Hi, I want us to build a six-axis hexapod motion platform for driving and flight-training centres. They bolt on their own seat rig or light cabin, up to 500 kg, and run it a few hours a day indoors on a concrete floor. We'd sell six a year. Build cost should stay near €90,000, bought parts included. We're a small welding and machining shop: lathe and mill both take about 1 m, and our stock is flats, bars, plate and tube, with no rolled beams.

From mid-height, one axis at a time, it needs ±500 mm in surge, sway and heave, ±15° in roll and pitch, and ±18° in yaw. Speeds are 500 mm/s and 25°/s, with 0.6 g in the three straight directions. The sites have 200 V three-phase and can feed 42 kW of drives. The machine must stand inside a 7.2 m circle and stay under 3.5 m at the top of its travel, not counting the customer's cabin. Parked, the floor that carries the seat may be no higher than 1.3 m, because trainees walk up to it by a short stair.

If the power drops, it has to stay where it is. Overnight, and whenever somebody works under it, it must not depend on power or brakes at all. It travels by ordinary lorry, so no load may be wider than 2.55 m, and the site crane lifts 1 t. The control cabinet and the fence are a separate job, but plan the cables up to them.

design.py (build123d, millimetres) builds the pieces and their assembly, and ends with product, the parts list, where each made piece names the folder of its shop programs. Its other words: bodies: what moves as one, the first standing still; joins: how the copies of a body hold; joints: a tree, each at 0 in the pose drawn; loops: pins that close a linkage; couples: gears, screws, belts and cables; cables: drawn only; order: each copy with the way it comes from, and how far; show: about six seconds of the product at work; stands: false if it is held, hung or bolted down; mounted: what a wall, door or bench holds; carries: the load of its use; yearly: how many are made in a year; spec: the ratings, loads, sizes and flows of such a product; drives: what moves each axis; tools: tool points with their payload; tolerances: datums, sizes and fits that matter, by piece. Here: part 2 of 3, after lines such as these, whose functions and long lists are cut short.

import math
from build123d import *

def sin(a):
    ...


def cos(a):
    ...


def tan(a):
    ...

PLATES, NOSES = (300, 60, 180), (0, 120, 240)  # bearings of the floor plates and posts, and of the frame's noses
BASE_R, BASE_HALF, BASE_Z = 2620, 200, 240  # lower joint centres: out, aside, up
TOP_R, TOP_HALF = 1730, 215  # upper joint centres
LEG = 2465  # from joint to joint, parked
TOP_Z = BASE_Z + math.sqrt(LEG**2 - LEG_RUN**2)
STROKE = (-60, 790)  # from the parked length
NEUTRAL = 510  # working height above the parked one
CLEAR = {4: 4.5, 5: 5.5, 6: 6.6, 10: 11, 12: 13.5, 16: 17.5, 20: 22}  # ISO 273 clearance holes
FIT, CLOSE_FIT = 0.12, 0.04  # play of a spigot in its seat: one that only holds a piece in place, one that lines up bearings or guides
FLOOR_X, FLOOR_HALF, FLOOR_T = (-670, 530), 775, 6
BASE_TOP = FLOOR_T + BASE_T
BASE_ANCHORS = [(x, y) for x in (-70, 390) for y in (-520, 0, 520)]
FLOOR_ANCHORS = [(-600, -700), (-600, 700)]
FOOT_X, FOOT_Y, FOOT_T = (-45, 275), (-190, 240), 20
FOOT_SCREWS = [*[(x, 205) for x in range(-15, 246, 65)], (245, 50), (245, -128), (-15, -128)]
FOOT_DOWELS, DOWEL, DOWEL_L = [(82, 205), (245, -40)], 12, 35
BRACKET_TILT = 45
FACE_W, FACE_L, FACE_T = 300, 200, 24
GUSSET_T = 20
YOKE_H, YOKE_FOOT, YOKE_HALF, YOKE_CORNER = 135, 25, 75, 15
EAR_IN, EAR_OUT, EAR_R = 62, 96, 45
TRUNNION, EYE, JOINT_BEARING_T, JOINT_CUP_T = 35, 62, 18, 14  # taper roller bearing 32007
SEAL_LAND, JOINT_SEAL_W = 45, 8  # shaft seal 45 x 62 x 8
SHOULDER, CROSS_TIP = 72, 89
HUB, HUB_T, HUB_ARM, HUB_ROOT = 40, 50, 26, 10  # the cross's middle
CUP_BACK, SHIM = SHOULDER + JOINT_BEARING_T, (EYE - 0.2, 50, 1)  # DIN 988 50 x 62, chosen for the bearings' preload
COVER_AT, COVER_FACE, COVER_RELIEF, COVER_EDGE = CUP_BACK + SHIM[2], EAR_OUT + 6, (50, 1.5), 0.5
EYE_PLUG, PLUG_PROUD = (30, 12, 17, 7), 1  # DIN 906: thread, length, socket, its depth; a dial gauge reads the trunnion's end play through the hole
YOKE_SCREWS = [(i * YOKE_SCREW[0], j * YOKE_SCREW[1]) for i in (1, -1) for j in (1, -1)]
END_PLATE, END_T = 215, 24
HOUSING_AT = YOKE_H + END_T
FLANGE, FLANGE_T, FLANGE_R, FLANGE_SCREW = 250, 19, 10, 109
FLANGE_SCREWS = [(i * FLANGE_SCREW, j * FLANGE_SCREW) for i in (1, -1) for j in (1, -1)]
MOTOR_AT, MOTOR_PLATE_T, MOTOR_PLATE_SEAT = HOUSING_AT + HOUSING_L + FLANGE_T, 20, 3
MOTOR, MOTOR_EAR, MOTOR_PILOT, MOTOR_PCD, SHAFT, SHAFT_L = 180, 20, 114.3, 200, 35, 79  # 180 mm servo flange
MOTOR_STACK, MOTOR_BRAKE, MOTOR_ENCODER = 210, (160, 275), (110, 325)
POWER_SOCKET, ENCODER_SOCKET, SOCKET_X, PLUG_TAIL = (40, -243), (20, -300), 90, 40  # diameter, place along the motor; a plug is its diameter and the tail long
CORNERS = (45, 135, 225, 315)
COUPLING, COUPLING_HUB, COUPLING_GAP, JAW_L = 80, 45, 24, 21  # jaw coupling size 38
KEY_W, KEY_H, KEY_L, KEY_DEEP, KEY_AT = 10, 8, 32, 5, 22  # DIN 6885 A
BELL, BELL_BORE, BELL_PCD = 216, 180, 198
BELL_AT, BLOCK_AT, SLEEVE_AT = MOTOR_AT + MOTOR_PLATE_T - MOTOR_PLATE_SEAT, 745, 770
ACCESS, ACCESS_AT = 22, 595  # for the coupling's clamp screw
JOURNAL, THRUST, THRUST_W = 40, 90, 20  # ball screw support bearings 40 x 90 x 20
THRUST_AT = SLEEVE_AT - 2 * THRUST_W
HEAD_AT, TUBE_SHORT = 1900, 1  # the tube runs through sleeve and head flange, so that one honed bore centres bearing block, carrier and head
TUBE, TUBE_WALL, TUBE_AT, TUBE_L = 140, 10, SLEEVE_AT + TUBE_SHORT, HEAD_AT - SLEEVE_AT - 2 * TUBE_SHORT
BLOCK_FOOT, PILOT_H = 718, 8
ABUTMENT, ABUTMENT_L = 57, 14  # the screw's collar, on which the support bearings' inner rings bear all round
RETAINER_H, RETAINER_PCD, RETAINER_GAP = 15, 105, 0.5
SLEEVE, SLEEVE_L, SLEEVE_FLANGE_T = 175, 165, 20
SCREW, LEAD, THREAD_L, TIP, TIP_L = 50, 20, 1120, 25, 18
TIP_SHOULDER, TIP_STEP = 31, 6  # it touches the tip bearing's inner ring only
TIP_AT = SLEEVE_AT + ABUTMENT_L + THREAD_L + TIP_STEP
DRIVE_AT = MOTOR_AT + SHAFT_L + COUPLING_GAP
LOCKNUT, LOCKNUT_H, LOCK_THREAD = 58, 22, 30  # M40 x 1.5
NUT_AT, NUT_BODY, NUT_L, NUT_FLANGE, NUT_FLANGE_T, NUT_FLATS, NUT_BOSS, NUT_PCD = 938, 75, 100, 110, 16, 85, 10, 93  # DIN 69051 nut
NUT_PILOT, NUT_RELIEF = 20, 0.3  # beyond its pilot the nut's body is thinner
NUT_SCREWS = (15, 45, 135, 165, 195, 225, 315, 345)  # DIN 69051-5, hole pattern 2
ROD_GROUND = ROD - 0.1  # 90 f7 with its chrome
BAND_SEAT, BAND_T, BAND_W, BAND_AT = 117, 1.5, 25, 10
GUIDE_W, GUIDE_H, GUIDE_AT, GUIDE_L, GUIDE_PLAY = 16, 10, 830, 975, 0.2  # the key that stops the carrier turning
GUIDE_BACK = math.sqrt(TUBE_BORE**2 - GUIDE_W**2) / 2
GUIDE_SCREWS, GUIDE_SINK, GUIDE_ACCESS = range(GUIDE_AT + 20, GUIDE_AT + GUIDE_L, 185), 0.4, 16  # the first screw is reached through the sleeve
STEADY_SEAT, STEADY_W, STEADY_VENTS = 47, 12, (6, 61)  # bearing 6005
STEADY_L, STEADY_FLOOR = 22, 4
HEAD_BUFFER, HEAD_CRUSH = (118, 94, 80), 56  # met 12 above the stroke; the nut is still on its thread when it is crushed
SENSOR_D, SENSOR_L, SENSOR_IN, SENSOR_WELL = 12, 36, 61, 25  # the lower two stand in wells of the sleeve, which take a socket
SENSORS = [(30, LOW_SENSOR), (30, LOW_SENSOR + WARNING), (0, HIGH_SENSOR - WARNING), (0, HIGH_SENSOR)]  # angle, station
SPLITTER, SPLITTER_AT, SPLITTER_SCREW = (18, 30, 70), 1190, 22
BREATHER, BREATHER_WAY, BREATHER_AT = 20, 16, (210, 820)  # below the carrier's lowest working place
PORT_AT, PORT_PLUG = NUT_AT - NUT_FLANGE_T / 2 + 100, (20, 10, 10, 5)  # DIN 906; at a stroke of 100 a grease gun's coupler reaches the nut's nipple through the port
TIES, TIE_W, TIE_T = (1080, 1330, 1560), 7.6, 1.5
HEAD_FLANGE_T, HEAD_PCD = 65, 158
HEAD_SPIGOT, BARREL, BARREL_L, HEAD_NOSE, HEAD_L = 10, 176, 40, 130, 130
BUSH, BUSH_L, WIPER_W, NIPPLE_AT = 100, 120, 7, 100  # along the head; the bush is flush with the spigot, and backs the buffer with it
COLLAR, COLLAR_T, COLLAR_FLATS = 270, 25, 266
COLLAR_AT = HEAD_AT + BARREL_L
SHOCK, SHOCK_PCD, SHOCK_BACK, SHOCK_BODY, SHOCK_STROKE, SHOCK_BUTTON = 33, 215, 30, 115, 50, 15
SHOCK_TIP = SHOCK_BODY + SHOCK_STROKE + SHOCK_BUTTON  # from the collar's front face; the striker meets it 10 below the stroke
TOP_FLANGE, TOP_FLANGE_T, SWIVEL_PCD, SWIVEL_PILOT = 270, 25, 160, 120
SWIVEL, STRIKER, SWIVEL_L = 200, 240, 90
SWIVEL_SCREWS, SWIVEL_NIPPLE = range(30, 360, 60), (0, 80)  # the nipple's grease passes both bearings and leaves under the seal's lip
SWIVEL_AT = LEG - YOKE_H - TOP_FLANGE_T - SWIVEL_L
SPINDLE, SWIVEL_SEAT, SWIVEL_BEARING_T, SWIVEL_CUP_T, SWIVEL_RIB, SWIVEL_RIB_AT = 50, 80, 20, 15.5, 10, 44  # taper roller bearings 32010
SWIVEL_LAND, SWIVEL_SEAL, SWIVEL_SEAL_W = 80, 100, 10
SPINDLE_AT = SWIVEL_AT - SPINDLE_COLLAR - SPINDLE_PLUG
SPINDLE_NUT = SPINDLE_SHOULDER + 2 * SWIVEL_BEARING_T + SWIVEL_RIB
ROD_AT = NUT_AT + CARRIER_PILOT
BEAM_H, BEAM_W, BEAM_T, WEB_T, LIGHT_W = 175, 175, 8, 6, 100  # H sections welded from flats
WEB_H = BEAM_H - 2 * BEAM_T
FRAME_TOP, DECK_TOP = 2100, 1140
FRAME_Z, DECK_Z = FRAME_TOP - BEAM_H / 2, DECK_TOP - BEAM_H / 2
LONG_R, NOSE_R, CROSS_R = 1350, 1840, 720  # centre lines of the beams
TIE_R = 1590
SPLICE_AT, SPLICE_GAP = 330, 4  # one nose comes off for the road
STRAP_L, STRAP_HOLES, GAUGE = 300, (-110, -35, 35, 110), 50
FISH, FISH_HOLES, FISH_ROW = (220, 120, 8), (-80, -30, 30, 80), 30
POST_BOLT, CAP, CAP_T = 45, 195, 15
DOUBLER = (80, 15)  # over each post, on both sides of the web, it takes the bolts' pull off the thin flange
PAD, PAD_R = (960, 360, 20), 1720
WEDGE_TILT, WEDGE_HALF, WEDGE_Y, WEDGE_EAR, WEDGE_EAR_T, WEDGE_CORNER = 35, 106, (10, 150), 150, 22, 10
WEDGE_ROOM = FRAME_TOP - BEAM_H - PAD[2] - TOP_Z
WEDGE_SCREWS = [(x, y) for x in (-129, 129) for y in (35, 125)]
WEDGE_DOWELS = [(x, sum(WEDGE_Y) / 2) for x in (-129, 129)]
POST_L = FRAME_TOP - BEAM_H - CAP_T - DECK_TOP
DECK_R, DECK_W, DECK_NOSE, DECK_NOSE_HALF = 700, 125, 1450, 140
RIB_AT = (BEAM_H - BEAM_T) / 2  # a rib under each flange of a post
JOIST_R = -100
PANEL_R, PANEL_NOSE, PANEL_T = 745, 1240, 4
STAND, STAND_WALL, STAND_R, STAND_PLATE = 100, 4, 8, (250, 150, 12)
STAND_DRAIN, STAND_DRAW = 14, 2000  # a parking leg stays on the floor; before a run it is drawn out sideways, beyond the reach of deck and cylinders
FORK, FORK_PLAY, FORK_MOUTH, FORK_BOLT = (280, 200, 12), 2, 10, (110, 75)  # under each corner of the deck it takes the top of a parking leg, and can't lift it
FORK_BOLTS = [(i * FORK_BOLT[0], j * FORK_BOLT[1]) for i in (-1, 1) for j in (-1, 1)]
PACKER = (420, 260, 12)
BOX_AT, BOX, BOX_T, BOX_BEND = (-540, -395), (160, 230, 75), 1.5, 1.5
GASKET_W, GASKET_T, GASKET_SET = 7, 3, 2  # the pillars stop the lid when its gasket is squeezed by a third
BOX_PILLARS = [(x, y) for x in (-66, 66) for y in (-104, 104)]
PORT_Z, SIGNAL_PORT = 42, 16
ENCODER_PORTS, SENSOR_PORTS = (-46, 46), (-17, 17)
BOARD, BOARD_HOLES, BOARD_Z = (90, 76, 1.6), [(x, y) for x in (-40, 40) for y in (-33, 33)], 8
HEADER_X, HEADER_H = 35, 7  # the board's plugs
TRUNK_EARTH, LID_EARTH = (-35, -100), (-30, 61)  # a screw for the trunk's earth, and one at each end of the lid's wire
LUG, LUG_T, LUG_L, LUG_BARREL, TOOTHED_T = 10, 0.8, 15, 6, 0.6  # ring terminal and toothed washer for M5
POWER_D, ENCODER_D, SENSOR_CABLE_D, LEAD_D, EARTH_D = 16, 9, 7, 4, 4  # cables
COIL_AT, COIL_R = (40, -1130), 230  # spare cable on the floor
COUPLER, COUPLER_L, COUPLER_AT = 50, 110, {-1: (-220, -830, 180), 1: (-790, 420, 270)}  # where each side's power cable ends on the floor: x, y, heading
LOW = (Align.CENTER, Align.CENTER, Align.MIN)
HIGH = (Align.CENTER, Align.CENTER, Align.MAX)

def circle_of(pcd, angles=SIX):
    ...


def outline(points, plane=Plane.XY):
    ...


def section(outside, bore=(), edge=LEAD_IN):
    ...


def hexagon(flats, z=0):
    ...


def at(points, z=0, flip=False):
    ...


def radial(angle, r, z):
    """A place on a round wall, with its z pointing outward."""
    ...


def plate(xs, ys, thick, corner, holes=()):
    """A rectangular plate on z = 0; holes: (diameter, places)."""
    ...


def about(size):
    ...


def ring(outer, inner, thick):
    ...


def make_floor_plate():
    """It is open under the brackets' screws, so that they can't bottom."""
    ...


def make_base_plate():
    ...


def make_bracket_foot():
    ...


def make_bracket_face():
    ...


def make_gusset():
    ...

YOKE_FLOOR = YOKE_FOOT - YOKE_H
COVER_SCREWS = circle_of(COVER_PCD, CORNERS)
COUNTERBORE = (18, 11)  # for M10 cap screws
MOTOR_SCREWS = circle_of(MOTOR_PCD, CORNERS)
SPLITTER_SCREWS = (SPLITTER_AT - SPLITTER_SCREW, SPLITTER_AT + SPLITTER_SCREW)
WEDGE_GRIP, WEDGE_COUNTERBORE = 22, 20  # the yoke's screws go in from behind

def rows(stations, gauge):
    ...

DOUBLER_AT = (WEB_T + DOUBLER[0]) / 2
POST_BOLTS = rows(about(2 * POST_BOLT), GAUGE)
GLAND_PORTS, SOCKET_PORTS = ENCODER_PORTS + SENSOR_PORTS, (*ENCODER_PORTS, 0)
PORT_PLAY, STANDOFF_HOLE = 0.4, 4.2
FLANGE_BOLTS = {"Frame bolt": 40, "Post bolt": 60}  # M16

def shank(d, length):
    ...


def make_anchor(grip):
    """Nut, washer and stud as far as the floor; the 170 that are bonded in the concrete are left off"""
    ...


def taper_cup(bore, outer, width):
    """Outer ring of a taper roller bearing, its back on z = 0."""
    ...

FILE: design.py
def taper_cone(bore, outer, width, total):
    """Inner ring with its rollers, its back on z = total; the rollers are one cone"""
    race, r = (bore + outer) / 4 + 1.46, bore / 2
    with BuildPart() as cone:
        revolve(outline([(r, 0), (r + 3, 0), (r + 3, 2), (race + 2 * tan(16), 2), (race + width * tan(16), width), (r + 7, width + 1), (r + 7, total), (r + 1, total), (r, total - 1)], Plane.XZ), Axis.Z)
    return cone.part


def make_joint_cup():
    return taper_cup(TRUNNION, EYE, JOINT_CUP_T)


def make_joint_cone():
    return taper_cone(TRUNNION, EYE, JOINT_CUP_T, JOINT_BEARING_T)


def make_eye_shim():
    return ring(*SHIM)


def make_swivel_cup():
    return taper_cup(SPINDLE, SWIVEL_SEAT, SWIVEL_CUP_T)


def make_swivel_cone():
    return taper_cone(SPINDLE, SWIVEL_SEAT, SWIVEL_CUP_T, SWIVEL_BEARING_T)


def lip_seal(shaft, outer, width):
    """Its back lies on z = 0; the lip is drawn as it sits on the shaft."""
    r, h = shaft / 2, (outer - shaft) / 2
    points = [(0.22, 0), (0.9, 0), (1, 0.1), (1, 0.9), (0.9, 1), (0.7, 1), (0.7, 0.28), (0.36, 0.28), (0.36, 0.9), (0.2, 0.95), (0, 0.72), (0.2, 0.28)]
    with BuildPart() as seal:
        revolve(outline([(r + a * h, b * width) for a, b in points], Plane.XZ), Axis.Z)
    return seal.part


def make_joint_seal():
    return lip_seal(SEAL_LAND, EYE, JOINT_SEAL_W)


def make_swivel_seal():
    return lip_seal(SWIVEL_LAND, SWIVEL_SEAL, SWIVEL_SEAL_W)


def make_wiper():
    return lip_seal(ROD_GROUND, BUSH, WIPER_W)


def make_bore_circlip(groove, thick, back):
    r = groove / 2
    with BuildPart() as clip:
        with BuildSketch():
            Circle(r)
            with Locations((0, -0.2 * back)):
                Circle(r - 0.8 * back, mode=Mode.SUBTRACT)
            with Locations((-6.5, 4.8 - r), (6.5, 4.8 - r)):
                Circle(3)
                Circle(1.25, mode=Mode.SUBTRACT)
            Rectangle(8, 2 * r, align=(Align.CENTER, Align.MAX), mode=Mode.SUBTRACT)
        extrude(amount=thick)
    return clip.part


TIP_CLIP = (23.9, 1.2)  # DIN 471 25 x 1.2


def make_shaft_circlip():
    with BuildPart() as clip:
        with BuildSketch():
            with Locations((0, 0.6)):
                Circle(TIP_CLIP[0] / 2 + 2.4)
            with Locations((-4.1, -13.4), (4.1, -13.4)):
                Circle(2.2)
                Circle(1, mode=Mode.SUBTRACT)
            Circle(TIP_CLIP[0] / 2, mode=Mode.SUBTRACT)
            Rectangle(4.2, TIP * 2, align=(Align.CENTER, Align.MAX), mode=Mode.SUBTRACT)
        extrude(amount=TIP_CLIP[1])
    return clip.part


def turned(outside, bore=(), edge=0.5):
    with BuildPart() as part:
        revolve(section(outside, bore, edge), Axis.Z)
    return part.part


def make_thrust_inner():
    return turned([(ABUTMENT, THRUST_W)], [(JOURNAL, THRUST_W)])


def make_thrust_outer():
    return turned([(THRUST, THRUST_W)], [(74, 1), (ABUTMENT + 0.1, THRUST_W - 1), (74, THRUST_W)])


def make_tip_inner():
    return turned([(32, STEADY_W)], [(TIP, STEADY_W)], 0.3)


def make_tip_outer():
    return turned([(STEADY_SEAT, STEADY_W)], [(40, 0.6), (32.1, STEADY_W - 0.6), (40, STEADY_W)])


def slotted_nut(d, outer, high):
    with BuildPart() as nut:
        add(turned([(outer - 6, 1), (outer, high - 1), (outer - 6, high)], [(d, high)], 0))
        with PolarLocations(outer / 2, 4):
            Box(5, 6, high, align=LOW, mode=Mode.SUBTRACT)
    return nut.part


def make_screw_locknut():
    return slotted_nut(JOURNAL, LOCKNUT, LOCKNUT_H)


def make_swivel_locknut():
    return slotted_nut(SPINDLE, 70, 14)


def key_seat(z):
    """The keyway in a shaft, on its +x side."""
    with BuildSketch(Plane.YZ.offset(SHAFT / 2 - KEY_DEEP)) as slot:
        with Locations((0, z)):
            SlotOverall(KEY_L, KEY_W, rotation=90)
    return slot.sketch


def make_shaft_key():
    with BuildPart() as key:
        with BuildSketch():
            SlotOverall(KEY_L, KEY_W)
        extrude(amount=KEY_H)
    return key.part


ROTOR = [(30, 20), (90, 30), (30, 45), (130, 60), (40, 125), (104, 270), (45, 310)]  # encoder disc, brake disc and magnet rotor, from the rear
ROTOR_BACK = 305


def make_motor_case():
    with BuildPart() as case:
        with BuildSketch():
            Rectangle(MOTOR, MOTOR)
            Circle(115, mode=Mode.INTERSECT)
        extrude(amount=-MOTOR_STACK)
        with Locations(*at(MOTOR_SCREWS, -MOTOR_EAR)):
            Hole(CLEAR[12] / 2)
            Cylinder(16, MOTOR_STACK, align=HIGH, mode=Mode.SUBTRACT)
        for d, back in (MOTOR_BRAKE, MOTOR_ENCODER):
            Cylinder(d / 2, back, align=HIGH)
        Cylinder((MOTOR_PILOT - CLOSE_FIT) / 2, 3.2, align=LOW)
        for d, z in (POWER_SOCKET, ENCODER_SOCKET):
            with Locations(radial(0, 0, z)):
                Box(d + 10, d + 10, SOCKET_X - 12, align=LOW)
                Cylinder(d / 2, SOCKET_X, align=LOW)
        with Locations((0, 0, -ROTOR_BACK - 0.05)):
            add(turned([(d + (0.06 if d < 50 else 1), z + (0.1 if d > 50 else 0)) for d, z in ROTOR], edge=0), mode=Mode.SUBTRACT)
    return case.part


def make_motor_rotor():
    with BuildPart() as rotor:
        with Locations((0, 0, -ROTOR_BACK)):
            add(turned([*ROTOR[:-1], (ROTOR[-1][0], ROTOR_BACK), (SHAFT, ROTOR_BACK + SHAFT_L)]))
        extrude(key_seat(SHAFT_L - KEY_AT), KEY_H, mode=Mode.SUBTRACT)
    return rotor.part


def sectors(angles, half, z):
    with BuildSketch(Plane.XY.offset(z)) as sketch:
        for a in angles:
            Polygon((0, 0), *[(COUPLING * cos(b), COUPLING * sin(b)) for b in (a - half, a + half)], align=None)
        Circle(COUPLING / 2, mode=Mode.INTERSECT)
        Circle(23, mode=Mode.SUBTRACT)
    return sketch.sketch


def make_coupling_hub():
    with BuildPart() as hub:
        add(ring(COUPLING, SHAFT, COUPLING_HUB))
        extrude(sectors((0, 90, 180, 270), 15, COUPLING_HUB), JAW_L)
        Box(SHAFT / 2 + 3.3, KEY_W, COUPLING_HUB, align=(Align.MIN, Align.CENTER, Align.MIN), mode=Mode.SUBTRACT)
        Box(COUPLING, 2, 30, align=(Align.MAX, Align.CENTER, Align.MIN), mode=Mode.SUBTRACT)  # the slit
        with Locations(Location((-28, 0, ACCESS_AT - MOTOR_AT - SHAFT_L + COUPLING_HUB), (-90, 0, 0))):  # and the M8 screw that draws it shut
            with Locations((0, 0, 10)):
                Cylinder(7.5, 30, align=LOW, mode=Mode.SUBTRACT)
                Cylinder(6.5, 8, align=LOW)
            Cylinder(4, 20)
    return hub.part


def make_coupling_spider():
    with BuildPart() as spider:
        add(ring(46.2, 37, COUPLING_GAP))
        extrude(sectors([22.5 + 45 * k for k in range(8)], 7.5, 0), COUPLING_GAP)
        extrude(sectors(range(0, 360, 45), 15, 0), COUPLING_GAP, mode=Mode.SUBTRACT)
    return spider.part


def make_ball_screw():
    """Its drive end stands on z = 0; the ball thread is drawn at its major diameter"""
    shoulder, tip = SLEEVE_AT - DRIVE_AT, TIP_AT - DRIVE_AT
    with BuildPart() as screw:
        add(turned([(SHAFT, THRUST_AT - LOCK_THREAD - DRIVE_AT), (JOURNAL, shoulder), (ABUTMENT, shoulder + ABUTMENT_L), (SCREW, tip - TIP_STEP), (TIP_SHOULDER, tip), (TIP, tip + TIP_L)]))
        with Locations((0, 0, tip + STEADY_W)):
            add(ring(TIP + 2, TIP_CLIP[0], TIP_CLIP[1] + 0.1), mode=Mode.SUBTRACT)
        extrude(key_seat(KEY_AT), KEY_H, mode=Mode.SUBTRACT)
    return screw.part


def make_ball_nut():
    """Its flange bears on z = 0."""
    with BuildPart() as nut:
        with BuildSketch():
            Circle(NUT_FLANGE / 2)
            Rectangle(NUT_FLANGE, NUT_FLATS, mode=Mode.INTERSECT)
        extrude(amount=-NUT_FLANGE_T)
        face = NUT_BOSS + NUT_FLANGE_T
        with Locations((0, 0, -face)):
            add(turned([(NUT_BODY - CLOSE_FIT, face + NUT_PILOT), (NUT_BODY - NUT_RELIEF, face + NUT_L)], edge=1))
        Hole(SCREW / 2 + 0.2)
        with Locations(*circle_of(NUT_PCD, NUT_SCREWS)):
            Hole(CLEAR[10] / 2)
        with Locations(radial(270, NUT_FLATS / 2, -NUT_FLANGE_T / 2)):  # its grease nipple
            add(turned([(8, 3), (5, 6), (6.5, 10)]))
    return nut.part


def make_guide_band():
    with BuildPart() as band:
        add(ring(BAND_SEAT + 2 * BAND_T, BAND_SEAT, BAND_W))
        Box(GUIDE_W + 4, TUBE, BAND_W, align=(Align.CENTER, Align.MIN, Align.MIN), mode=Mode.SUBTRACT)
    return band.part


def make_head_buffer():
    return ring(*HEAD_BUFFER)


def make_shock_absorber():
    with BuildPart() as shock:
        with Locations((0, 0, -COLLAR_T - SHOCK_BACK)):
            back = COLLAR_T + SHOCK_BACK
            add(turned([(SHOCK, back + SHOCK_BODY), (10, back + SHOCK_TIP - SHOCK_BUTTON), (22, back + SHOCK_TIP)], edge=1))
    return shock.part


def make_eye_bolt():
    with BuildPart() as bolt:
        add(shank(10, 17))
        Cylinder(12.5, 4, align=LOW)
        with Locations((0, 0, 4)):
            Cone(12, 3, 4.5, align=LOW)
        with Locations(Location((0, 0, 22.5), (90, 0, 0))):
            Torus(17.5, 5)
    return bolt.part


def make_grease_nipple():
    with BuildPart() as nipple:
        add(shank(8, 5.5))
        extrude(hexagon(9), 3)
        revolve(outline([(0, 3), (3, 3), (2.45, 4.4), (2.45, 5.8), (3.25, 6.8), (3.25, 7.9), (1.6, 10.5), (0, 10.5)], Plane.XZ), Axis.Z)
    return nipple.part


def make_limit_sensor():
    """With its lock nut, which bears on z = 0."""
    with BuildPart() as sensor:
        with Locations((0, 0, SENSOR_IN - TUBE / 2)):
            add(turned([(SENSOR_D, SENSOR_L - 5), (8, SENSOR_L)]))
        extrude(hexagon(17), 4)
    return sensor.part


def make_breather():
    with BuildPart() as breather:
        add(shank(BREATHER, 10))
        extrude(hexagon(24), 6)
        with Locations((0, 0, 6)):
            Cone(10.5, 8, 8, align=LOW)
        with Locations((0, 0, 10)):
            Cylinder(7, 20, align=HIGH, mode=Mode.SUBTRACT)
    return breather.part


def make_taper_plug(d, length, key, deep):
    with BuildPart() as plug:
        add(shank(d, length))
        extrude(hexagon(key), -deep, mode=Mode.SUBTRACT)
    return plug.part


def make_access_plug():
    with BuildPart() as plug:
        add(shank(ACCESS + 0.4, 10))
        Cylinder(ACCESS / 2 + 2, 1.5, align=LOW)
    return plug.part


def make_splitter():
    with BuildPart() as splitter:
        add(plate(about(SPLITTER[2]), about(SPLITTER[1]), SPLITTER[0], 4, [(CLEAR[4], [(x, 0) for x in about(2 * SPLITTER_SCREW)])]))
    return splitter.part


def make_cable_tie():
    """Round the tube, and over two leads on its +x side."""
    with BuildPart() as tie:
        with BuildSketch():
            for grow, mode in ((TIE_T, Mode.ADD), (0, Mode.SUBTRACT)):
                r, crown = TUBE / 2 + grow, TUBE / 2 + LEAD_D + 1 + grow
                Circle(r, mode=mode)
                Polygon((r * cos(24), -r * sin(24)), (crown, -LEAD_D - 1), (crown, LEAD_D + 1), (r * cos(24), r * sin(24)), align=None, mode=mode)
        extrude(amount=TIE_W)
    return tie.part


def motor_plug(d):
    return turned([(d + 10, 24), (d + 4, d + PLUG_TAIL - 10), (d - 4, d + PLUG_TAIL)], [(d, 10), (0, d + PLUG_TAIL)])


def make_power_plug():
    return motor_plug(POWER_SOCKET[0])


def make_encoder_plug():
    return motor_plug(ENCODER_SOCKET[0])


def make_power_socket():
    """The cable enters at z = 0; the cabinet's cable is plugged into the other end."""
    d = POWER_SOCKET[0]
    with BuildPart() as socket:
        add(turned([(d - 10, 15), (COUPLER, COUPLER_L - 25), (d, COUPLER_L)], [(0, COUPLER_L - 25), (d - 6, COUPLER_L)], 1))
        with Locations((0, d / 2 - 3, COUPLER_L - 25)):  # the key that lets one plug in, one way
            Box(3, 3, 24, align=LOW)
    return socket.part


def make_gland(d, cable):
    with BuildPart() as gland:
        add(shank(d, 10))
        extrude(hexagon(d + 5), 0.3 * d)
        add(turned([(d + 3, 1.2 * d)], edge=3))
        Hole(cable / 2)
    return gland.part


def make_socket(d):
    with BuildPart() as socket:
        add(shank(d, 15))
        extrude(hexagon(d + 5), 4)
        add(turned([(d - 2, d)], [(0, 6), (d - 6, d)]))
        with Locations((0, d / 2 - 3, 6)):  # the key that lets one plug in, one way
            Box(2, 2, d - 7, align=LOW)
    return socket.part


LID_AT = BOX[2] + GASKET_SET  # its underside
PILLAR_L, PILLAR_STUD = LID_AT - BOX_T, 7


def make_pillar():
    with BuildPart() as pillar:
        extrude(hexagon(8), PILLAR_L)
        add(shank(5, PILLAR_STUD))
        with Locations((0, 0, PILLAR_L)):
            Hole(2.5, 12)
    return pillar.part


def make_standoff():
    return ring(STANDOFF_HOLE, 3, BOARD_Z)


def make_toothed_washer():
    """Its teeth are drawn pressed flat."""
    with BuildPart() as washer:
        add(ring(LUG, 5.3, TOOTHED_T))
        with PolarLocations(LUG / 2, 8):
            Box(2.4, 1.4, TOOTHED_T, align=LOW, mode=Mode.SUBTRACT)
    return washer.part


def make_earth_lug():
    with BuildPart() as lug:
        with BuildSketch():
            Circle(LUG / 2)
            Rectangle(LUG_L - 1, LUG_BARREL - 2, align=(Align.MIN, Align.CENTER))
            Circle(2.65, mode=Mode.SUBTRACT)
        extrude(amount=LUG_T)
        with Locations(radial(0, LUG_L, LUG_BARREL / 2 + 0.2)):
            Cylinder(LUG_BARREL / 2, LUG_BARREL, align=HIGH)
    return lug.part


# ================================================================ Where everything goes, and in what order
PLACES, BODIES, JOINS, ORDER, JOINTS, LOOPS, COUPLES, DRIVES, CABLES, MOUNTED = {}, {"base": []}, [], [], [], [], [], [], [], []
UP = Vector(0, 0, 1)
FLIP = Rot(180, 0, 0)


def xyz(v):
    return [round(c, 7) for c in v]


def polar(r, aside, z, bearing):
    return Vector(r * cos(bearing) - aside * sin(bearing), r * sin(bearing) + aside * cos(bearing), z)


def axes(origin, x, z):
    return Plane(origin, x_dir=x, z_dir=z).location


def point(place, x, y, z):
    return (place * Pos(x, y, z)).position


def way(place, x=0, y=0, z=0):
    return (point(place, x, y, z) - place.position).normalized()


def copies(name, body, *places):
    """Lists copies of a piece, and gives their names."""
    known = PLACES.setdefault(name, [])
    names = [f"{name}-{len(known) + k + 1}" for k in range(len(places))]
    known.extend(places)
    BODIES.setdefault(body, []).extend(names)
    return names


def put(steps, names, origin=UP, travel=300):
    steps.append({"put": names, "from": xyz(origin), "travel": travel} if steps else {"put": names})
    return names


def fit(steps, name, body, *places, side=1, travel=150):
    """Copies that go in together along their own z axis; side -1: from below."""
    return put(steps, copies(name, body, *places), way(places[0], z=side), travel)


def fit_each(steps, name, body, *places, travel, beyond=None):
    """Copies that stand round something go in one after the other. beyond: for each, the further moves of its way out."""
    for place, moves in zip(places, beyond or [[]] * len(places)):
        steps.append({"put": copies(name, body, place), "path": [xyz(move) for move in (way(place, z=1) * travel, *moves)]})


def group(name, steps):
    """What is built aside."""
    ORDER.append({"group": name, "steps": steps})
    return ["@" + name]


def mount(steps, name, inner, origin=UP, travel=400):
    put(steps, group(name, inner), origin, travel)


def join(kind, *pairs):
    JOINS.extend([a[0], b[0], kind] for a, b in pairs)


def on(body, place, *points):
    """Points of a cable's way, (x, y, z) or (x, y, z, heading), in the coordinates of place."""
    return [(body, point(place, *p[:3]), way(place, *p[3]) if p[3:] else None) for p in points]


def cable(d, finish, points):
    """Where no heading is given, the cable runs smoothly from the point before to the point after."""
    chords = [(b[1] - a[1]).normalized() for a, b in zip(points, points[1:])]
    CABLES.append({"d": d, "finish": finish, "through": [[body, xyz(p), xyz(heading or (chords[k - 1] + chords[k]).normalized())] for k, (body, p, heading) in enumerate(points)]})


class Leg:
    """The places and directions of one leg; side: -1 or 1 of its floor plate."""

    def __init__(self, n, bearing, side):
        self.n, self.side, self.nose = n, side, (bearing + 60 * side) % 360
        self.plate = axes(polar(BASE_R, 0, 0, bearing), polar(1, 0, 0, bearing), UP)
        self.low, self.high = polar(BASE_R, side * BASE_HALF, BASE_Z, bearing), polar(TOP_R, -side * TOP_HALF, TOP_Z, self.nose)
        self.along = (self.high - self.low).normalized()
        self.pitch, self.top_pitch = polar(0, 1, 0, bearing), polar(1, 0, 0, self.nose)
        self.splay, self.top_splay = self.pitch.cross(self.along).normalized(), self.along.cross(self.top_pitch).normalized()
        self.lean = polar(-sin(BRACKET_TILT), 0, cos(BRACKET_TILT), bearing)
        self.hang = polar(0, -side * sin(WEDGE_TILT), -cos(WEDGE_TILT), self.nose)
        self.cylinder = axes(self.low, self.splay.cross(self.along) * side, self.along)
        self.top = side  # the cylinder's y that faces up
        self.swivel = axes(self.low, self.top_splay, self.along)
        x, y, heading = COUPLER_AT[side]
        self.coupler = self.plate * Pos(x, y) * radial(heading, 0, COUPLER / 2)
        self.wedge = axes(Vector(self.high.X, self.high.Y, TOP_Z + WEDGE_ROOM), self.top_pitch * -side, -UP)

    def at(self, station, turn=0):
        return self.cylinder * Pos(0, 0, station) * Rot(0, 0, turn)


LEGS = [Leg(2 * k + j + 1, bearing, side) for k, bearing in enumerate(PLATES) for j, side in enumerate((-1, 1))]


def pose(surge=0, sway=0, heave=0, roll=0, pitch=0, yaw=0):
    """The six strokes for a pose, measured from neutral and turned about the middle of the upper joints."""
    move = Pos(surge, sway, TOP_Z + NEUTRAL + heave) * Rot(roll, pitch, yaw) * Pos(0, 0, -TOP_Z)
    return {f"leg {leg.n}": round((point(move, *leg.high) - leg.low).length - LEG, 1) for leg in LEGS}


def fit_yoke(steps, name, yoke, body, cross, cross_body):
    """Two halves slide on the cross's trunnions, which line them up; seal and bearing follow from outside."""
    for ear in (yoke, yoke * Rot(0, 0, 180)):
        out = ear * Rot(0, 90, 0)
        half = put(steps, copies(name, body, ear), way(ear, x=1), 110)
        seal = fit(steps, "Joint seal", body, out * Pos(0, 0, EAR_IN + JOINT_SEAL_W) * FLIP, side=-1, travel=60)  # lip outward: old grease is pressed out under it
        seat = out * Pos(0, 0, CUP_BACK) * FLIP
        cup, cone = copies("Joint bearing outer ring", body, seat), copies("Joint bearing inner ring", cross_body, seat)
        put(steps, cup + cone, way(ear, x=1), 50)
        join("press", (seal, half), (cone, cross))


def cover_yoke(steps, yoke, body):
    """Only when the halves are screwed down is the end play measured, and taken up by the shims."""
    for out in (yoke * Rot(0, 90, 0), yoke * Rot(0, -90, 0)):
        fit(steps, "Eye shim", body, out * Pos(0, 0, CUP_BACK), travel=20)
        fit(steps, "Bearing cover", body, out * Pos(0, 0, COVER_AT), travel=20)
        fit(steps, "Cover screw, thread lock", body, *[out * p for p in at(COVER_SCREWS, COVER_FACE)], travel=20)
        fit(steps, "Eye plug", body, out * Pos(0, 0, COVER_FACE + PLUG_PROUD), travel=20)


def fit_joint(steps, name, first, first_body, last, last_body, toward, seat, grip, travel):
    """A universal joint. The first yoke goes, with the cross, on what is there; the last closes it, and is screwed from behind to seat.
    toward: the side of the grease nipple; grip: the seat's thickness under the screws; travel: their way out."""
    x, inner = way(first, x=1), []
    normal = x.cross(way(last, x=1))
    place = axes(first.position, x, normal * math.copysign(1, normal.dot(toward)))
    cross = fit(inner, "Cross", name, place)
    fit(inner, "Grease nipple", name, place * Pos(0, 0, HUB_T / 2), travel=20)
    fit_yoke(inner, "Yoke half", first, first_body, cross, name)
    mount(steps, name, inner, way(first, z=1), 100)
    fit(steps, "Yoke screw", first_body, *[first * p for p in at(YOKE_SCREWS, YOKE_FLOOR)], travel=50)
    cover_yoke(steps, first, first_body)
    fit_yoke(steps, "Tapped yoke half", last, last_body, cross, name)
    put(steps, seat, way(last, z=-1), 50)
    fit(steps, "Yoke screw", last_body, *[last * p for p in at(YOKE_SCREWS, -YOKE_H - grip, flip=True)], travel=travel)
    cover_yoke(steps, last, last_body)


def build_screw_and_rod(steps, leg):
    n, z = leg.n, leg.along
    fixed, rod, turning, idle = f"cylinder {n}", f"rod {n}", f"screw {n}", f"steady {n}"
    screw, nut = copies("Ball screw", turning, leg.at(DRIVE_AT, 45)), copies("Ball nut", rod, leg.at(NUT_AT))
    put(steps, screw + nut)
    inner = []
    steady = fit(inner, "Steady", idle, leg.at(TIP_AT - STEADY_FLOOR))
    race, tip_ring = copies("Steady bearing outer ring", idle, leg.at(TIP_AT)), copies("Steady bearing inner ring", turning, leg.at(TIP_AT))
    put(inner, race + tip_ring, z, 30)
    join("snap", (fit(inner, "Steady circlip", idle, leg.at(TIP_AT + STEADY_W), travel=20), steady))
    mount(steps, f"steady {n}", inner, z, 40)
    clip = fit(steps, "Tip circlip", turning, leg.at(TIP_AT + STEADY_W), travel=20)
    join("press", (race, steady), (tip_ring, screw))
    join("snap", (clip, screw))

    inner = []
    carrier = fit(inner, "Carrier", rod, leg.at(NUT_AT))
    tube = fit(inner, "Rod", rod, leg.at(ROD_AT))
    spindle = fit(inner, "Spindle", rod, leg.at(SPINDLE_AT))
    band = fit(inner, "Guide band", rod, leg.at(NUT_AT + BAND_AT), side=-1, travel=50)
    join("weld", (carrier, tube), (spindle, tube))  # a fillet at the carrier, a full butt weld at the spindle; both are then ground true to the rod
    join("snap", (band, carrier))
    mount(steps, f"rod {n}", inner, z, 1000)
    fit(steps, "Nut screw", rod, *[leg.at(NUT_AT - NUT_FLANGE_T) * p for p in at(circle_of(NUT_PCD, NUT_SCREWS), flip=True)], travel=40)

    inner = []
    fit(inner, "Bearing block", fixed, leg.at(BLOCK_FOOT))
    for k in (0, 1):  # a preloaded pair on sliding seats: the retainer and the locknut clamp its rings
        race, cone = (copies(f"Thrust bearing {part} ring", body, leg.at(THRUST_AT + k * THRUST_W)) for part, body in (("outer", fixed), ("inner", turning)))
        put(inner, race + cone, z, 60)
    retainer = fit(inner, "Retainer", fixed, leg.at(SLEEVE_AT), travel=30)
    fit(inner, "Retainer screw", fixed, *[leg.at(SLEEVE_AT + RETAINER_H) * p for p in at(circle_of(RETAINER_PCD))], travel=30)
    join("glue", (fit(inner, "Foot buffer", fixed, leg.at(SLEEVE_AT + RETAINER_H), travel=30), retainer))
    mount(steps, f"bearing block {n}", inner, -z, 200)
    fit(steps, "Screw locknut", turning, leg.at(THRUST_AT - LOCKNUT_H), side=-1, travel=100)
    key = fit(steps, "Shaft key", turning, leg.at(DRIVE_AT, 45) * radial(0, SHAFT / 2 - KEY_DEEP, KEY_AT), travel=20)
    hub = fit(steps, "Coupling hub", turning, leg.at(DRIVE_AT + COUPLING_HUB, 45) * FLIP, travel=60)
    spider = fit(steps, "Coupling spider", turning, leg.at(DRIVE_AT - COUPLING_GAP), side=-1, travel=40)
    join("press", (key, screw), (spider, hub))
    join("clamp", (hub, screw))
    COUPLES.append({"follows": turning, "drive": f"leg {n}", "ratio": -360 / LEAD, "between": screw + nut, "unit": True})


def build_tube_and_head(steps, leg):
    n, z, fixed, inner = leg.n, leg.along, f"cylinder {leg.n}", []
    tube = fit(inner, "Tube", fixed, leg.at(TUBE_AT))
    sleeve = fit(inner, "Sleeve", fixed, leg.at(SLEEVE_AT), side=-1, travel=200)
    flange = fit(inner, "Head flange", fixed, leg.at(HEAD_AT - HEAD_FLANGE_T))
    join("weld", (sleeve, tube), (flange, tube))  # the bore is honed afterwards, and both end faces are ground square to it
    fit(inner, "Guide key", fixed, leg.at(GUIDE_AT) * Pos(0, GUIDE_BACK - GUIDE_H / 2), travel=1100)
    fit(inner, "Key screw", fixed, *[leg.cylinder * radial(90, TUBE / 2 - GUIDE_SINK, s) for s in GUIDE_SCREWS], travel=45)
    fit_each(inner, "Limit sensor", fixed, *[leg.cylinder * radial(angle, TUBE / 2, s) for angle, s in SENSORS], travel=40)
    fit(inner, "Breather", fixed, leg.cylinder * radial(BREATHER_AT[0], SLEEVE / 2, BREATHER_AT[1]), travel=30)
    fit(inner, "Port plug", fixed, leg.cylinder * radial(270, TUBE / 2 + PLUG_PROUD, PORT_AT), travel=30)
    fit(inner, "Sensor splitter", fixed, leg.cylinder * radial(0, TUBE / 2, SPLITTER_AT), travel=30)
    fit(inner, "Splitter screw", fixed, *[leg.cylinder * radial(0, TUBE / 2 + SPLITTER[0], s) for s in SPLITTER_SCREWS], travel=40)
    ties = copies("Cable tie", fixed, *[leg.at(s) for s in TIES])
    inner.append({"put": ties, "in_place": "tied"})
    join("tie", *[([tie], tube) for tie in ties])
    mount(steps, f"tube {n}", inner, z, 1600)

    inner = []
    head = fit(inner, "Head", fixed, leg.at(HEAD_AT - HEAD_SPIGOT))
    bush = fit(inner, "Guide bush", fixed, leg.at(HEAD_AT - HEAD_SPIGOT), side=-1, travel=130)
    wiper = fit(inner, "Rod wiper", fixed, leg.at(HEAD_AT - HEAD_SPIGOT + HEAD_L - WIPER_W), travel=20)
    buffer = fit(inner, "Head buffer", fixed, leg.at(HEAD_AT - HEAD_SPIGOT - HEAD_BUFFER[2]), side=-1, travel=20)
    join("press", (bush, head), (wiper, head))
    join("glue", (buffer, head))
    mount(steps, f"head {n}", inner, z, 540)
    fit(steps, "Collar", fixed, leg.at(COLLAR_AT), travel=420)
    front = leg.at(COLLAR_AT + COLLAR_T)
    fit(steps, "Head screw", fixed, *[front * p for p in at(circle_of(HEAD_PCD))], travel=120)
    fit(steps, "Grease nipple", fixed, leg.cylinder * radial(270, (HEAD_NOSE - 0.4) / 2, HEAD_AT - HEAD_SPIGOT + NIPPLE_AT), travel=20)
    fit(steps, "Shock absorber", fixed, *[front * p for p in at(circle_of(SHOCK_PCD, CORNERS))], travel=80)
    fit(steps, "Shock locknut", fixed, *[front * p for p in at(circle_of(SHOCK_PCD, CORNERS))], travel=190)
    fit(steps, "Eye bolt", fixed, leg.cylinder * radial(90 * leg.top, COLLAR_FLATS / 2, COLLAR_AT + COLLAR_T / 2), travel=30)  # it lifts the leg's upper end; a trolley takes the foot


def build_motor_end(steps, leg):
    n, z, fixed, turning, inner = leg.n, leg.along, f"cylinder {leg.n}", f"screw {leg.n}", []
    fit(inner, "Coupling housing", fixed, leg.at(BELL_AT))
    fit(inner, "Motor plate", fixed, leg.at(MOTOR_AT), side=-1, travel=30)
    fit(inner, "Plate screw, thread lock", fixed, *[leg.at(MOTOR_AT + COUNTERBORE[1]) * p for p in at(circle_of(BELL_PCD), flip=True)], travel=50)
    mount(steps, f"coupling housing {n}", inner, -z, 200)
    fit_each(steps, "Sleeve screw", fixed, *[leg.at(SLEEVE_AT + SLEEVE_FLANGE_T) * p for p in at(circle_of(BELL_PCD))], travel=80)

    inner = []
    case, rotor = copies("Servo motor", fixed, leg.at(MOTOR_AT)), copies("Servo motor rotor", turning, leg.at(MOTOR_AT))
    put(inner, case + rotor)
    key = fit(inner, "Shaft key", turning, leg.at(MOTOR_AT) * radial(0, SHAFT / 2 - KEY_DEEP, SHAFT_L - KEY_AT), travel=20)
    hub = fit(inner, "Coupling hub", turning, leg.at(MOTOR_AT + SHAFT_L - COUPLING_HUB), travel=60)
    join("press", (key, rotor))
    join("clamp", (hub, rotor))
    mount(steps, f"motor {n}", inner, -z, 150)
    fit(steps, "Motor screw", fixed, *[leg.at(MOTOR_AT - MOTOR_EAR) * p for p in at(MOTOR_SCREWS, flip=True)], travel=50)
    plug = fit(steps, "Access plug", fixed, leg.cylinder * radial(90, BELL / 2, ACCESS_AT), travel=30)
    join("press", (plug, [f"Coupling housing-{n}"]))
    DRIVES.append({"joint": f"leg {n}", "by": case + rotor, "rated": 9000, "peak": 22000, "speed": 700, "brake": True})  # 32 and 80 N m on a 20 mm lead at 90 %; 2100 rpm turns the frame at 30 degrees a second
    return case


def build_foot(steps, leg, motor):
    """Bracket, lower joint and motor housing are joined on the bench; the motor then slides into the housing."""
    n, fixed, under, foot, inner = leg.n, f"cylinder {leg.n}", leg.plate * Pos(0, leg.side * BASE_HALF, BASE_TOP), [], []
    base_yoke = axes(leg.low, leg.pitch, leg.lean)
    sole = put(foot, copies("Bracket foot", "base", under if leg.side > 0 else under * Pos(0, 0, FOOT_T) * FLIP))
    gussets = put(foot, copies("Gusset", "base", *[under * Pos(0, y, FOOT_T) * Rot(90, 0, 0) for y in (-FACE_W / 2, FACE_W / 2 + GUSSET_T)]))
    face = fit(foot, "Bracket face", "base", base_yoke * Pos(0, 0, -YOKE_H - FACE_T))
    join("weld", *[([gusset], other) for gusset in gussets for other in (sole, face)])
    housing = fit(inner, "Motor housing", fixed, leg.at(HOUSING_AT))
    end = fit(inner, "End plate", fixed, leg.at(HOUSING_AT, 90) * FLIP)
    flange = fit(inner, "Housing flange", fixed, leg.at(MOTOR_AT - FLANGE_T))
    join("weld", (end, housing), (flange, housing))
    fit_joint(foot, f"lower cross {n}", base_yoke, "base", axes(leg.low, leg.splay, -leg.along), fixed, leg.lean, group(f"motor housing {n}", inner), END_T, 450)
    mount(steps, f"foot {n}", foot, -leg.along, 400)
    fit_each(steps, "Flange screw", fixed, *[leg.at(MOTOR_AT + MOTOR_PLATE_T) * p for p in at(FLANGE_SCREWS)], travel=50)
    for name, socket in (("Power plug", POWER_SOCKET), ("Encoder plug", ENCODER_SOCKET)):  # pushed on, then held by their coupling nuts
        join("press", (fit(steps, name, fixed, leg.at(MOTOR_AT) * radial(0, SOCKET_X - 10, socket[1]), travel=50), motor))

def build_swivel(steps, leg):
    body, rod, inner, foot = f"swivel {leg.n}", f"rod {leg.n}", [], leg.swivel * Pos(0, 0, SWIVEL_AT)
    housing = fit(inner, "Swivel housing", body, foot)
    for seat in (foot * Pos(0, 0, SWIVEL_RIB_AT) * FLIP, foot * Pos(0, 0, SWIVEL_RIB_AT + SWIVEL_RIB)):
        cup, cone = copies("Swivel bearing outer ring", body, seat), copies("Swivel bearing inner ring", rod, seat)
        put(inner, cup + cone, way(seat, z=1), 60)
        join("press", (cup, housing))
    join("press", (fit(inner, "Swivel seal", body, foot, side=-1, travel=20), housing))
    fit(inner, "Grease nipple", body, foot * radial(SWIVEL_NIPPLE[0], SWIVEL / 2, SWIVEL_NIPPLE[1]), travel=20)
    mount(steps, f"swivel {leg.n}", inner, leg.along, 120)
    fit(steps, "Swivel locknut", rod, leg.at(SPINDLE_AT + SPINDLE_NUT), travel=40)
    fit(steps, "Swivel flange", body, foot * Pos(0, 0, SWIVEL_L), travel=30)
    fit(steps, "Swivel screw", body, *[foot * p for p in at(circle_of(SWIVEL_PCD, SWIVEL_SCREWS), SWIVEL_L + TOP_FLANGE_T - COUNTERBORE[1])], travel=50)


def build_leg(steps, leg):
    """The legs come in one by one from the side, under the frame, which rests on the parking legs and is steadied by the crane. Joints and screw let each find its seats."""
    n, inner = leg.n, []
    build_screw_and_rod(inner, leg)
    build_tube_and_head(inner, leg)
    motor = build_motor_end(inner, leg)
    build_swivel(inner, leg)
    fit_joint(inner, f"upper cross {n}", axes(leg.high, leg.top_splay, leg.along), f"swivel {n}", axes(leg.high, leg.top_pitch, leg.hang), "platform", leg.hang,
              copies("Upper bracket", "platform", leg.wedge), WEDGE_GRIP, 100)
    build_foot(inner, leg, motor)
    steps.append({"put": group(f"leg {n}", inner), "path": [xyz(leg.top_pitch * 180), xyz(leg.pitch * leg.side * 900)]})
    fit(steps, "Bracket screw", "base", *[leg.plate * Pos(x, leg.side * (BASE_HALF + y), BASE_TOP + FOOT_T) for x, y in FOOT_SCREWS], travel=50)
    fit(steps, "Bracket screw", "platform", *[leg.wedge * p for p in at(WEDGE_SCREWS, WEDGE_EAR_T)], travel=50)

    def joint(name, kind, on, moves, where, axis, span=None, **more):
        JOINTS.append({"name": f"{name} {n}", "type": kind, "on": on, "moves": moves, "at": xyz(where), "axis": xyz(axis), **({"range": list(span)} if span else {}), **more})

    # The universal joints' ranges are all that the six strokes ask of them; their yokes allow a little more
    joint("lower pitch", "hinge", "base", f"lower cross {n}", leg.low, leg.pitch, (-12, 27))
    joint("lower splay", "hinge", f"lower cross {n}", f"cylinder {n}", leg.low, leg.splay * -leg.side, (-24, 15))
    joint("leg", "slide", f"cylinder {n}", f"rod {n}", leg.at(NUT_AT).position, leg.along, STROKE)
    joint("screw", "hinge", f"cylinder {n}", f"screw {n}", leg.at(SLEEVE_AT).position, leg.along)
    joint("steady", "hinge", f"screw {n}", f"steady {n}", leg.at(TIP_AT).position, leg.along)  # it idles: in use it lies in the rod's bore, which holds it still
    joint("swivel", "hinge", f"rod {n}", f"swivel {n}", leg.at(SWIVEL_AT + SWIVEL_RIB_AT).position, leg.along)
    joint("upper splay", "hinge", f"swivel {n}", f"upper cross {n}", leg.high, leg.top_splay, (-30, 30))
    if n == 1:
        joint("upper pitch", "hinge", f"upper cross {n}", "platform", leg.high, leg.top_pitch * -leg.side, (-30, 45))
    else:
        for bearing in about(SHOULDER + CUP_BACK):  # the two trunnions in the frame's yoke: a hinge like the first leg's, with the same range
            LOOPS.append({"between": [f"upper cross {n}", "platform"], "at": xyz(leg.high + leg.top_pitch * bearing), "axis": xyz(leg.top_pitch)})


def dowel_leg(steps, leg):
    """Last of all: the joint centres are surveyed, each bracket is reamed together with its plate, and the dowels are driven."""
    feet = [leg.plate * Pos(x, leg.side * (BASE_HALF + y), BASE_TOP - DOWEL_L / 2) for x, y in FOOT_DOWELS]
    heads = [leg.wedge * p for p in at(WEDGE_DOWELS, -DOWEL_L / 2)]
    for body, places, seat in (("base", feet, f"Base plate-{(leg.n + 1) // 2}"), ("platform", heads, f"Joint pad-{NOSES.index(leg.nose) + 1}")):
        join("press", *[([dowel], [seat]) for dowel in fit(steps, "Dowel", body, *places, travel=45)])


def build_box(steps, k, floor):
    box, inner = floor * Pos(*BOX_AT, FLOOR_T), []
    tray = fit(inner, "Junction box", "base", box)
    join("press", *[([s], tray) for s in fit(inner, "Board standoff", "base", *[box * p for p in at(BOARD_HOLES)], side=-1, travel=20)])
    fit(inner, "Sensor board", "base", box * Pos(0, 0, BOARD_Z), travel=100)
    fit(inner, "Board screw", "base", *[box * p for p in at(BOARD_HOLES, BOARD_Z + BOARD[2])], travel=20)
    for kind, angle, ports in (("gland", 180, GLAND_PORTS), ("socket", 0, SOCKET_PORTS)):
        seats = [box * Pos(0, y) * radial(angle, BOX[0] / 2, PORT_Z) for y in ports]
        fit(inner, f"Signal {kind}", "base", *seats, travel=30)
        fit(inner, "Signal port nut", "base", *[seat * Pos(0, 0, -BOX_T) * FLIP for seat in seats], travel=20)
    mount(steps, f"junction box {k}", inner)  # bedded in sealant, which closes the holes in its floor
    fit(steps, "Box pillar", "base", *[box * p for p in at(BOX_PILLARS, BOX_T)])
    for name, z in (("Earth lug", 0), ("Toothed washer", LUG_T), ("Earth screw", LUG_T + TOOTHED_T)):
        fit(steps, name, "base", *[box * p for p in at([TRUNK_EARTH, LID_EARTH], BOX_T + z)])
    inner, under = [], box * Pos(*LID_EARTH, LID_AT) * FLIP
    lid = fit(inner, "Box lid", "base", box * Pos(0, 0, LID_AT + BOX_T) * FLIP)
    join("glue", (fit(inner, "Lid gasket", "base", box * Pos(0, 0, LID_AT) * FLIP, travel=20), lid))
    fit(inner, "Lid screw", "base", box * Pos(*LID_EARTH, LID_AT + BOX_T), travel=20)
    for name, z in (("Earth lug", 0), ("Toothed washer", LUG_T), ("Earth nut", LUG_T + TOOTHED_T)):
        fit(inner, name, "base", under * Pos(0, 0, z), travel=20)
    mount(steps, f"box lid {k}", inner, UP, 150)
    fit(steps, "Lid screw", "base", *[box * p for p in at(BOX_PILLARS, LID_AT + BOX_T)], travel=20)


def build_base(steps):
    for k in range(3):
        floor, inner = LEGS[2 * k].plate, []
        sheet = fit(inner, "Floor plate", "base", floor)
        base = fit(inner, "Base plate", "base", floor * Pos(0, 0, FLOOR_T))
        join("weld", (base, sheet))
        mount(steps, f"floor plate {k + 1}", inner)
        MOUNTED.extend(sheet)
        for name, places in (("Base anchor", at(BASE_ANCHORS, BASE_TOP)), ("Floor anchor", at(FLOOR_ANCHORS, FLOOR_T))):
            MOUNTED.extend(fit(steps, name, "base", *[floor * p for p in places]))
        build_box(steps, k + 1, floor)
    MOUNTED.extend(fit(steps, "Floor pad", "base", *[side_of(LONG_R, 0, a) for a in PLATES]))  # they only lie on the floor


def side_of(r, z, bearing):
    """The place of a beam r from the centre: x along it, y inward."""
    return axes(polar(r, 0, z, bearing), polar(0, 1, 0, bearing), UP)


def beam(kind, place, turned_over=False):
    """Lower flange, web and upper flange, welded to an H."""
    turn, rise = Rot(0, 180 * turned_over, 0), (BEAM_H - BEAM_T) / 2
    parts = [copies(f"{kind} {part}", "platform", place * Pos(0, 0, z) * turn) for part, z in (("flange", -rise), ("web", 0), ("flange", rise))]
    join("weld", (parts[0], parts[1]), (parts[2], parts[1]))
    return parts


def weld_up(steps, beams, meetings):
    for layer in range(3):
        for parts in beams:
            put(steps, parts[layer])
    for a, b in meetings:
        join("weld", *zip(a, b))


def bolt(steps, name, place, holes, z, grip, flip=False, straight=0):
    """Bolts and locking nuts through a beam, on bare faces. They come straight from that far, or else from the side, between its flanges."""
    seats = [place * p for p in at(holes, z, flip)]
    beyond = None if straight else [[way(place, y=y) * 90] for _, y in holes]
    fit_each(steps, name, "platform", *seats, travel=straight or FLANGE_BOLTS[name] + 5, beyond=beyond)
    fit_each(steps, "Frame nut", "platform", *[seat * Pos(0, 0, -grip) * FLIP for seat in seats], travel=straight or 28, beyond=beyond)


def build_parking_leg(steps, k, bearing):
    """A stand on the floor. The deck rests on it only while the machine is built or parked; once the drives have lifted the deck it is drawn out and carried away."""
    body, place, inner = f"parking leg {k}", side_of(LONG_R, PACKER[2], bearing), []
    foot = fit(inner, "Parking plate", body, place)
    join("weld", (foot, fit(inner, "Parking leg", body, place * Pos(0, 0, STAND_PLATE[2]))))
    mount(steps, body, inner)
    JOINTS.append({"name": body, "type": "slide", "on": "base", "moves": body, "at": xyz(place.position), "axis": xyz(way(place, x=1)), "range": [0, STAND_DRAW], "loose": True})


def build_deck(steps):
    inner, sides = [], []
    for a in NOSES:
        place = side_of(DECK_R, DECK_Z, a)
        sides.append([copies(name, "platform", place * Pos(0, 0, z)) for name, z in (("Deck bottom flange", -BEAM_H / 2), ("Deck web", 0), ("Deck top flange", WEB_H / 2))])
        join("weld", (sides[-1][0], sides[-1][1]), (sides[-1][2], sides[-1][1]))
    joist = beam("Joist", side_of(-JOIST_R, DECK_Z, 180))
    weld_up(inner, [*sides, joist], [*zip(sides, sides[1:] + sides[:1]), (joist, sides[1]), (joist, sides[2])])
    for k, a in enumerate(sorted(PLATES)):
        for s, side in ((-1, sides[k]), (1, sides[(k + 1) % 3])):
            rib = put(inner, copies("Deck rib", "platform", axes(polar(0, s * RIB_AT, DECK_Z, a), polar(1, 0, 0, a), UP * s)), polar(1, 0, 0, a))
            join("weld", *[(rib, part) for part in side])
        post = side_of(LONG_R, DECK_TOP, a) * Rot(0, -90, 0)
        parts = beam("Post", post)
        weld_up(inner, [parts], [])
        cap = fit(inner, "Post cap", "platform", side_of(LONG_R, DECK_TOP + POST_L, a))
        join("weld", (parts[0], sides[(k + 1) % 3][2]), (parts[2], sides[k][2]), *[(part, cap) for part in parts])
    for place, side in ((Pos(0, 0, DECK_TOP), sides[1]), (Pos(0, 0, DECK_TOP + PANEL_T) * FLIP, sides[2])):
        panel = put(inner, copies("Deck panel", "platform", place), travel=1000)
        join("weld", (panel, sides[0][2]), (panel, side[2]), (panel, joist[2]))
    join("weld", (["Deck panel-1"], ["Deck panel-2"]))
    for k, a in enumerate(PLATES):
        under = side_of(LONG_R, DECK_TOP - BEAM_H - FORK[2], a)
        fit(inner, "Parking fork", "platform", under, side=-1)
        fit_each(inner, "Parking bolt", "platform", *[under * p for p in at(FORK_BOLTS, FORK[2] + BEAM_T)], travel=45, beyond=[[way(under, x=x) * 150] for x, _ in FORK_BOLTS])
        fit(inner, "Frame nut", "platform", *[under * p for p in at(FORK_BOLTS, flip=True)], travel=40)
        build_parking_leg(steps, k + 1, a)
    mount(steps, "deck", inner, UP, 2200)


def build_frame(steps):
    main, nose, spliced = [], [], ((300, False), (180, True))
    back = beam("Long", side_of(LONG_R, FRAME_Z, 60))
    front, left = (beam("Spliced", side_of(LONG_R, FRAME_Z, a), over) for a, over in spliced)
    stubs = [beam("Stub", side_of(LONG_R, FRAME_Z, a), over) for a, over in spliced]
    noses, crosses, ties = ([beam(kind, side_of(r, FRAME_Z, a)) for a in NOSES] for kind, r in (("Nose", NOSE_R), ("Cross", CROSS_R), ("Tie", TIE_R)))
    flanks = [(front, back), (back, left), (left, front)]
    weld_up(main, [back, front, left, *noses[:2], *ties[:2], *crosses],
            [(b, long) for k in range(3) for long in flanks[k] for b in ([crosses[k], noses[k], ties[k]] if k < 2 else [crosses[k]])])
    for a, long in zip(PLATES, (front, back, left)):
        for turn in (0, 180):
            place = side_of(LONG_R, FRAME_Z - WEB_H / 2 + DOUBLER[1] / 2, a) * Rot(0, 0, turn) * Pos(0, DOUBLER_AT)
            doubler = put(main, copies("Flange doubler", "platform", place), way(place, y=1), 100)
            join("weld", (doubler, long[1]), (doubler, long[0]))
    weld_up(nose, [*stubs, noses[2], ties[2]], [(b, stub) for stub in stubs for b in (noses[2], ties[2])])
    for k, a in enumerate(NOSES):
        pad = fit(main if k < 2 else nose, "Joint pad", "platform", side_of(PAD_R, FRAME_TOP - BEAM_H - PAD[2], a), side=-1)
        join("weld", (pad, noses[k][0]), (pad, ties[k][0]))
    frame = []
    mount(frame, "main frame", main)
    mount(frame, "frame nose", nose, polar(1, 0, 0, NOSES[2]))
    for a, over in spliced:
        splice = side_of(LONG_R, FRAME_Z, a) * Pos(SPLICE_AT if over else -SPLICE_AT, 0, 0)
        for turn in (90, -90):
            fit(frame, "Web strap", "platform", splice * Rot(turn, 0, 0) * Pos(0, 0, WEB_T / 2), travel=120)
        bolt(frame, "Frame bolt", splice * Rot(90, 0, 0), rows(FISH_HOLES, FISH_ROW), WEB_T / 2 + FISH[2], WEB_T + 2 * FISH[2], straight=150)
        for turn in (0, 180):
            fit(frame, "Flange strap", "platform", splice * Rot(turn, 0, 0) * Pos(0, 0, BEAM_H / 2))
            bolt(frame, "Frame bolt", splice * Rot(turn, 0, 0), rows(STRAP_HOLES, GAUGE), BEAM_H / 2 + BEAM_T, 2 * BEAM_T)
    mount(steps, "frame", frame, UP, 500)  # it hangs on eye bolts in the payload holes, and lands on the three posts alone
    for a in PLATES:
        bolt(steps, "Post bolt", side_of(LONG_R, DECK_TOP + POST_L, a), POST_BOLTS, 0, CAP_T + BEAM_T + DOUBLER[1], flip=True)


STEPS = []
build_base(STEPS)
build_deck(STEPS)
build_frame(STEPS)
for one in LEGS:
    build_leg(STEPS, one)
for one in LEGS:
    dowel_leg(STEPS, one)
put(STEPS, copies("Power socket", "base", *[one.coupler for one in LEGS]), travel=60)
ORDER.extend(STEPS)

OUT, AHEAD, DOWN = (1, 0, 0), (0, 0, 1), (0, 0, -1)


def into_box(leg, ports, *end):
    """Through the gland, to the back of the socket opposite or to the given end."""
    y = ports[leg.side > 0]
    return on("base", leg.plate * Pos(*BOX_AT, FLOOR_T), *[(x - BOX[0] / 2, y, PORT_Z, OUT) for x in (-45, 12)], *(end or [(BOX[0] / 2 - 15, y, PORT_Z, OUT)]))


def motor_cable(leg, d, socket, lane, end):
    """lane: how far it keeps from the power cable."""
    s, up, r, tip = MOTOR_AT + socket[1], leg.top, d / 2, SOCKET_X - 10 + socket[0] + PLUG_TAIL
    if leg.side > 0:  # over the motor housing, and round the floor plate's inner side
        hanging = [(tip + 4 * d, 4 * d * up, s, (0, up, 0)), (tip - 30, 180 * up, s), (-60, 195 * up, s), (-220, 110 * up, s)]
        lying = [(-30 + 2 * lane, 860, 190), (-90 + lane, 1030 + lane, r, (-1, 0.6, 0)), (-480, 1020 + lane, r), (-770 - 2 * lane, 650, r)]
    else:  # between the brackets, round the plate's end and through the coil
        hanging = [(tip + 4 * d, -4 * d * up, s, (0, -up, 0))]
        aside = lane / 2 - 10
        lying = [(-190 + 2 * lane, aside, 190), (20, aside, BASE_TOP + FOOT_T + r + 2, OUT), (250, aside, BASE_TOP + FOOT_T + r + 2, OUT), (350 + lane / 2, -75, 100), (440 + lane, -260, BASE_TOP + r + 14),
                 (470 + lane, -560, BASE_TOP + r), (330, -820 - lane, FLOOR_T + r + 6)]
        lying += [(COIL_AT[0] + (COIL_R - lane) * cos(a), COIL_AT[1] + (COIL_R - lane) * sin(a), r + (d + 2) * (a - 90) / 360) for a in range(90, 811, 60)]
    cable(d, "black rubber", on(f"cylinder {leg.n}", leg.cylinder, (tip, 0, s, OUT), *hanging) + on("base", leg.plate, *lying) + end)


def motor_cables(leg):
    """The power cable ends in its socket on the floor; the encoder's runs on to the junction box."""
    motor_cable(leg, POWER_D, POWER_SOCKET, 0, on("base", leg.coupler, (0, 0, -50, AHEAD), (0, 0, 0, AHEAD)))
    r, port = ENCODER_D / 2, BOX_AT[1] + ENCODER_PORTS[leg.side > 0]
    onward = [(-865, 0, r, (0, -1, 0)), (-835, port + 90, r + 12)] if leg.side > 0 else [(-350, -915, r + 20), (-735, -805, r + 20), (-845, port - 110, r + 30)]
    motor_cable(leg, ENCODER_D, ENCODER_SOCKET, 35, on("base", leg.plate, *onward) + into_box(leg, ENCODER_PORTS))


def sensor_cables(leg):
    body, up, wall, back = f"cylinder {leg.n}", leg.top, (TUBE + LEAD_D) / 2 + 0.3, SENSOR_IN + SENSOR_L
    mouth = TUBE / 2 + SPLITTER[0] / 2
    for (angle, s), side in zip(SENSORS, (1, -1, -1, 1)):
        way_on = math.copysign(1, SPLITTER_AT - s)
        heading, end = (0, 0, way_on), SPLITTER_AT - way_on * SPLITTER[2] / 2
        leaving = on(body, leg.at(0, angle), (back, 0, s, OUT), (back + 16, 8 * side, s + 22 * way_on, heading))
        run = [(wall, 2.3 * side, tie + TIE_W / 2, heading) for tie in TIES[::int(way_on)] if (SPLITTER_AT - tie) * way_on > 0]
        cable(LEAD_D, "black plastic", leaving + on(body, leg.cylinder, *run, (mouth, 6 * side, end, heading)))
    hanging = [(mouth, SPLITTER[1] / 2 * up, SPLITTER_AT, (0, up, 0)), (40, 80 * up, 1130), (0, 105 * up, 1000), (20, 125 * up, 830), (120, 70 * up, 700), (150, -50 * up, 640), (90, -180 * up, 640)]
    lying = [(-640, 420, 200), (-720, 150, 60), (-800, -150, 70), (-790, -320, 60)] if leg.side > 0 else [(-640, -580, 230), (-770, -520, 130), (-790, -430, 75)]
    end = (-HEADER_X, SENSOR_PORTS[leg.side > 0], BOARD_Z + BOARD[2] + HEADER_H, DOWN)
    cable(SENSOR_CABLE_D, "grey plastic", on(body, leg.cylinder, *hanging) + on("base", leg.plate, *lying) + into_box(leg, SENSOR_PORTS, end))


def box_wires(box):
    """The trunk from the board, its earth, and the lid's, which is long enough to lay the lid aside."""
    inside, barrel, back = BOX[0] / 2 - 15, LUG_BARREL / 2 + 0.2, (-1, 0, 0)
    cable(SENSOR_CABLE_D, "grey plastic", on("base", box, (HEADER_X, 0, BOARD_Z + BOARD[2] + HEADER_H, AHEAD), (inside, 0, PORT_Z, OUT)))
    (x, y), beside = TRUNK_EARTH, (SENSOR_CABLE_D + EARTH_D) / 2
    cable(EARTH_D, "green plastic", on("base", box, (x + LUG_L, y, BOX_T + barrel, OUT), (15, -70, 20), (30, -25, PORT_Z - 10), (inside, -beside, PORT_Z, OUT)))
    (x, y), low, high = LID_EARTH, BOX_T + barrel, LID_AT - barrel
    loop = [(x + LUG_L, y, low, OUT), (20, y, low, OUT), (20 + (high - low) / 2, y, (low + high) / 2, AHEAD), (20, y, high, back), (x + LUG_L, y, high, back)]
    cable(EARTH_D, "green plastic", on("base", box, *loop))


for one in LEGS:
    motor_cables(one)
    sensor_cables(one)
for one in LEGS[::2]:
    box_wires(one.plate * Pos(*BOX_AT, FLOOR_T))


def placed(name, piece):
    return [place * piece for place in PLACES[name]]


if __name__ == "__main__":
    assembly = Compound(children=[
        *placed("Floor plate", make_floor_plate()),  # Floor plate
        *placed("Base plate", make_base_plate()),  # Base plate
        *placed("Base anchor", make_anchor(BASE_TOP)),  # Base anchor
        *placed("Floor anchor", make_anchor(FLOOR_T)),  # Floor anchor
        *placed("Bracket foot", make_bracket_foot()),  # Bracket foot
        *placed("Gusset", make_gusset()),  # Gusset
        *placed("Bracket face", make_bracket_face()),  # Bracket face
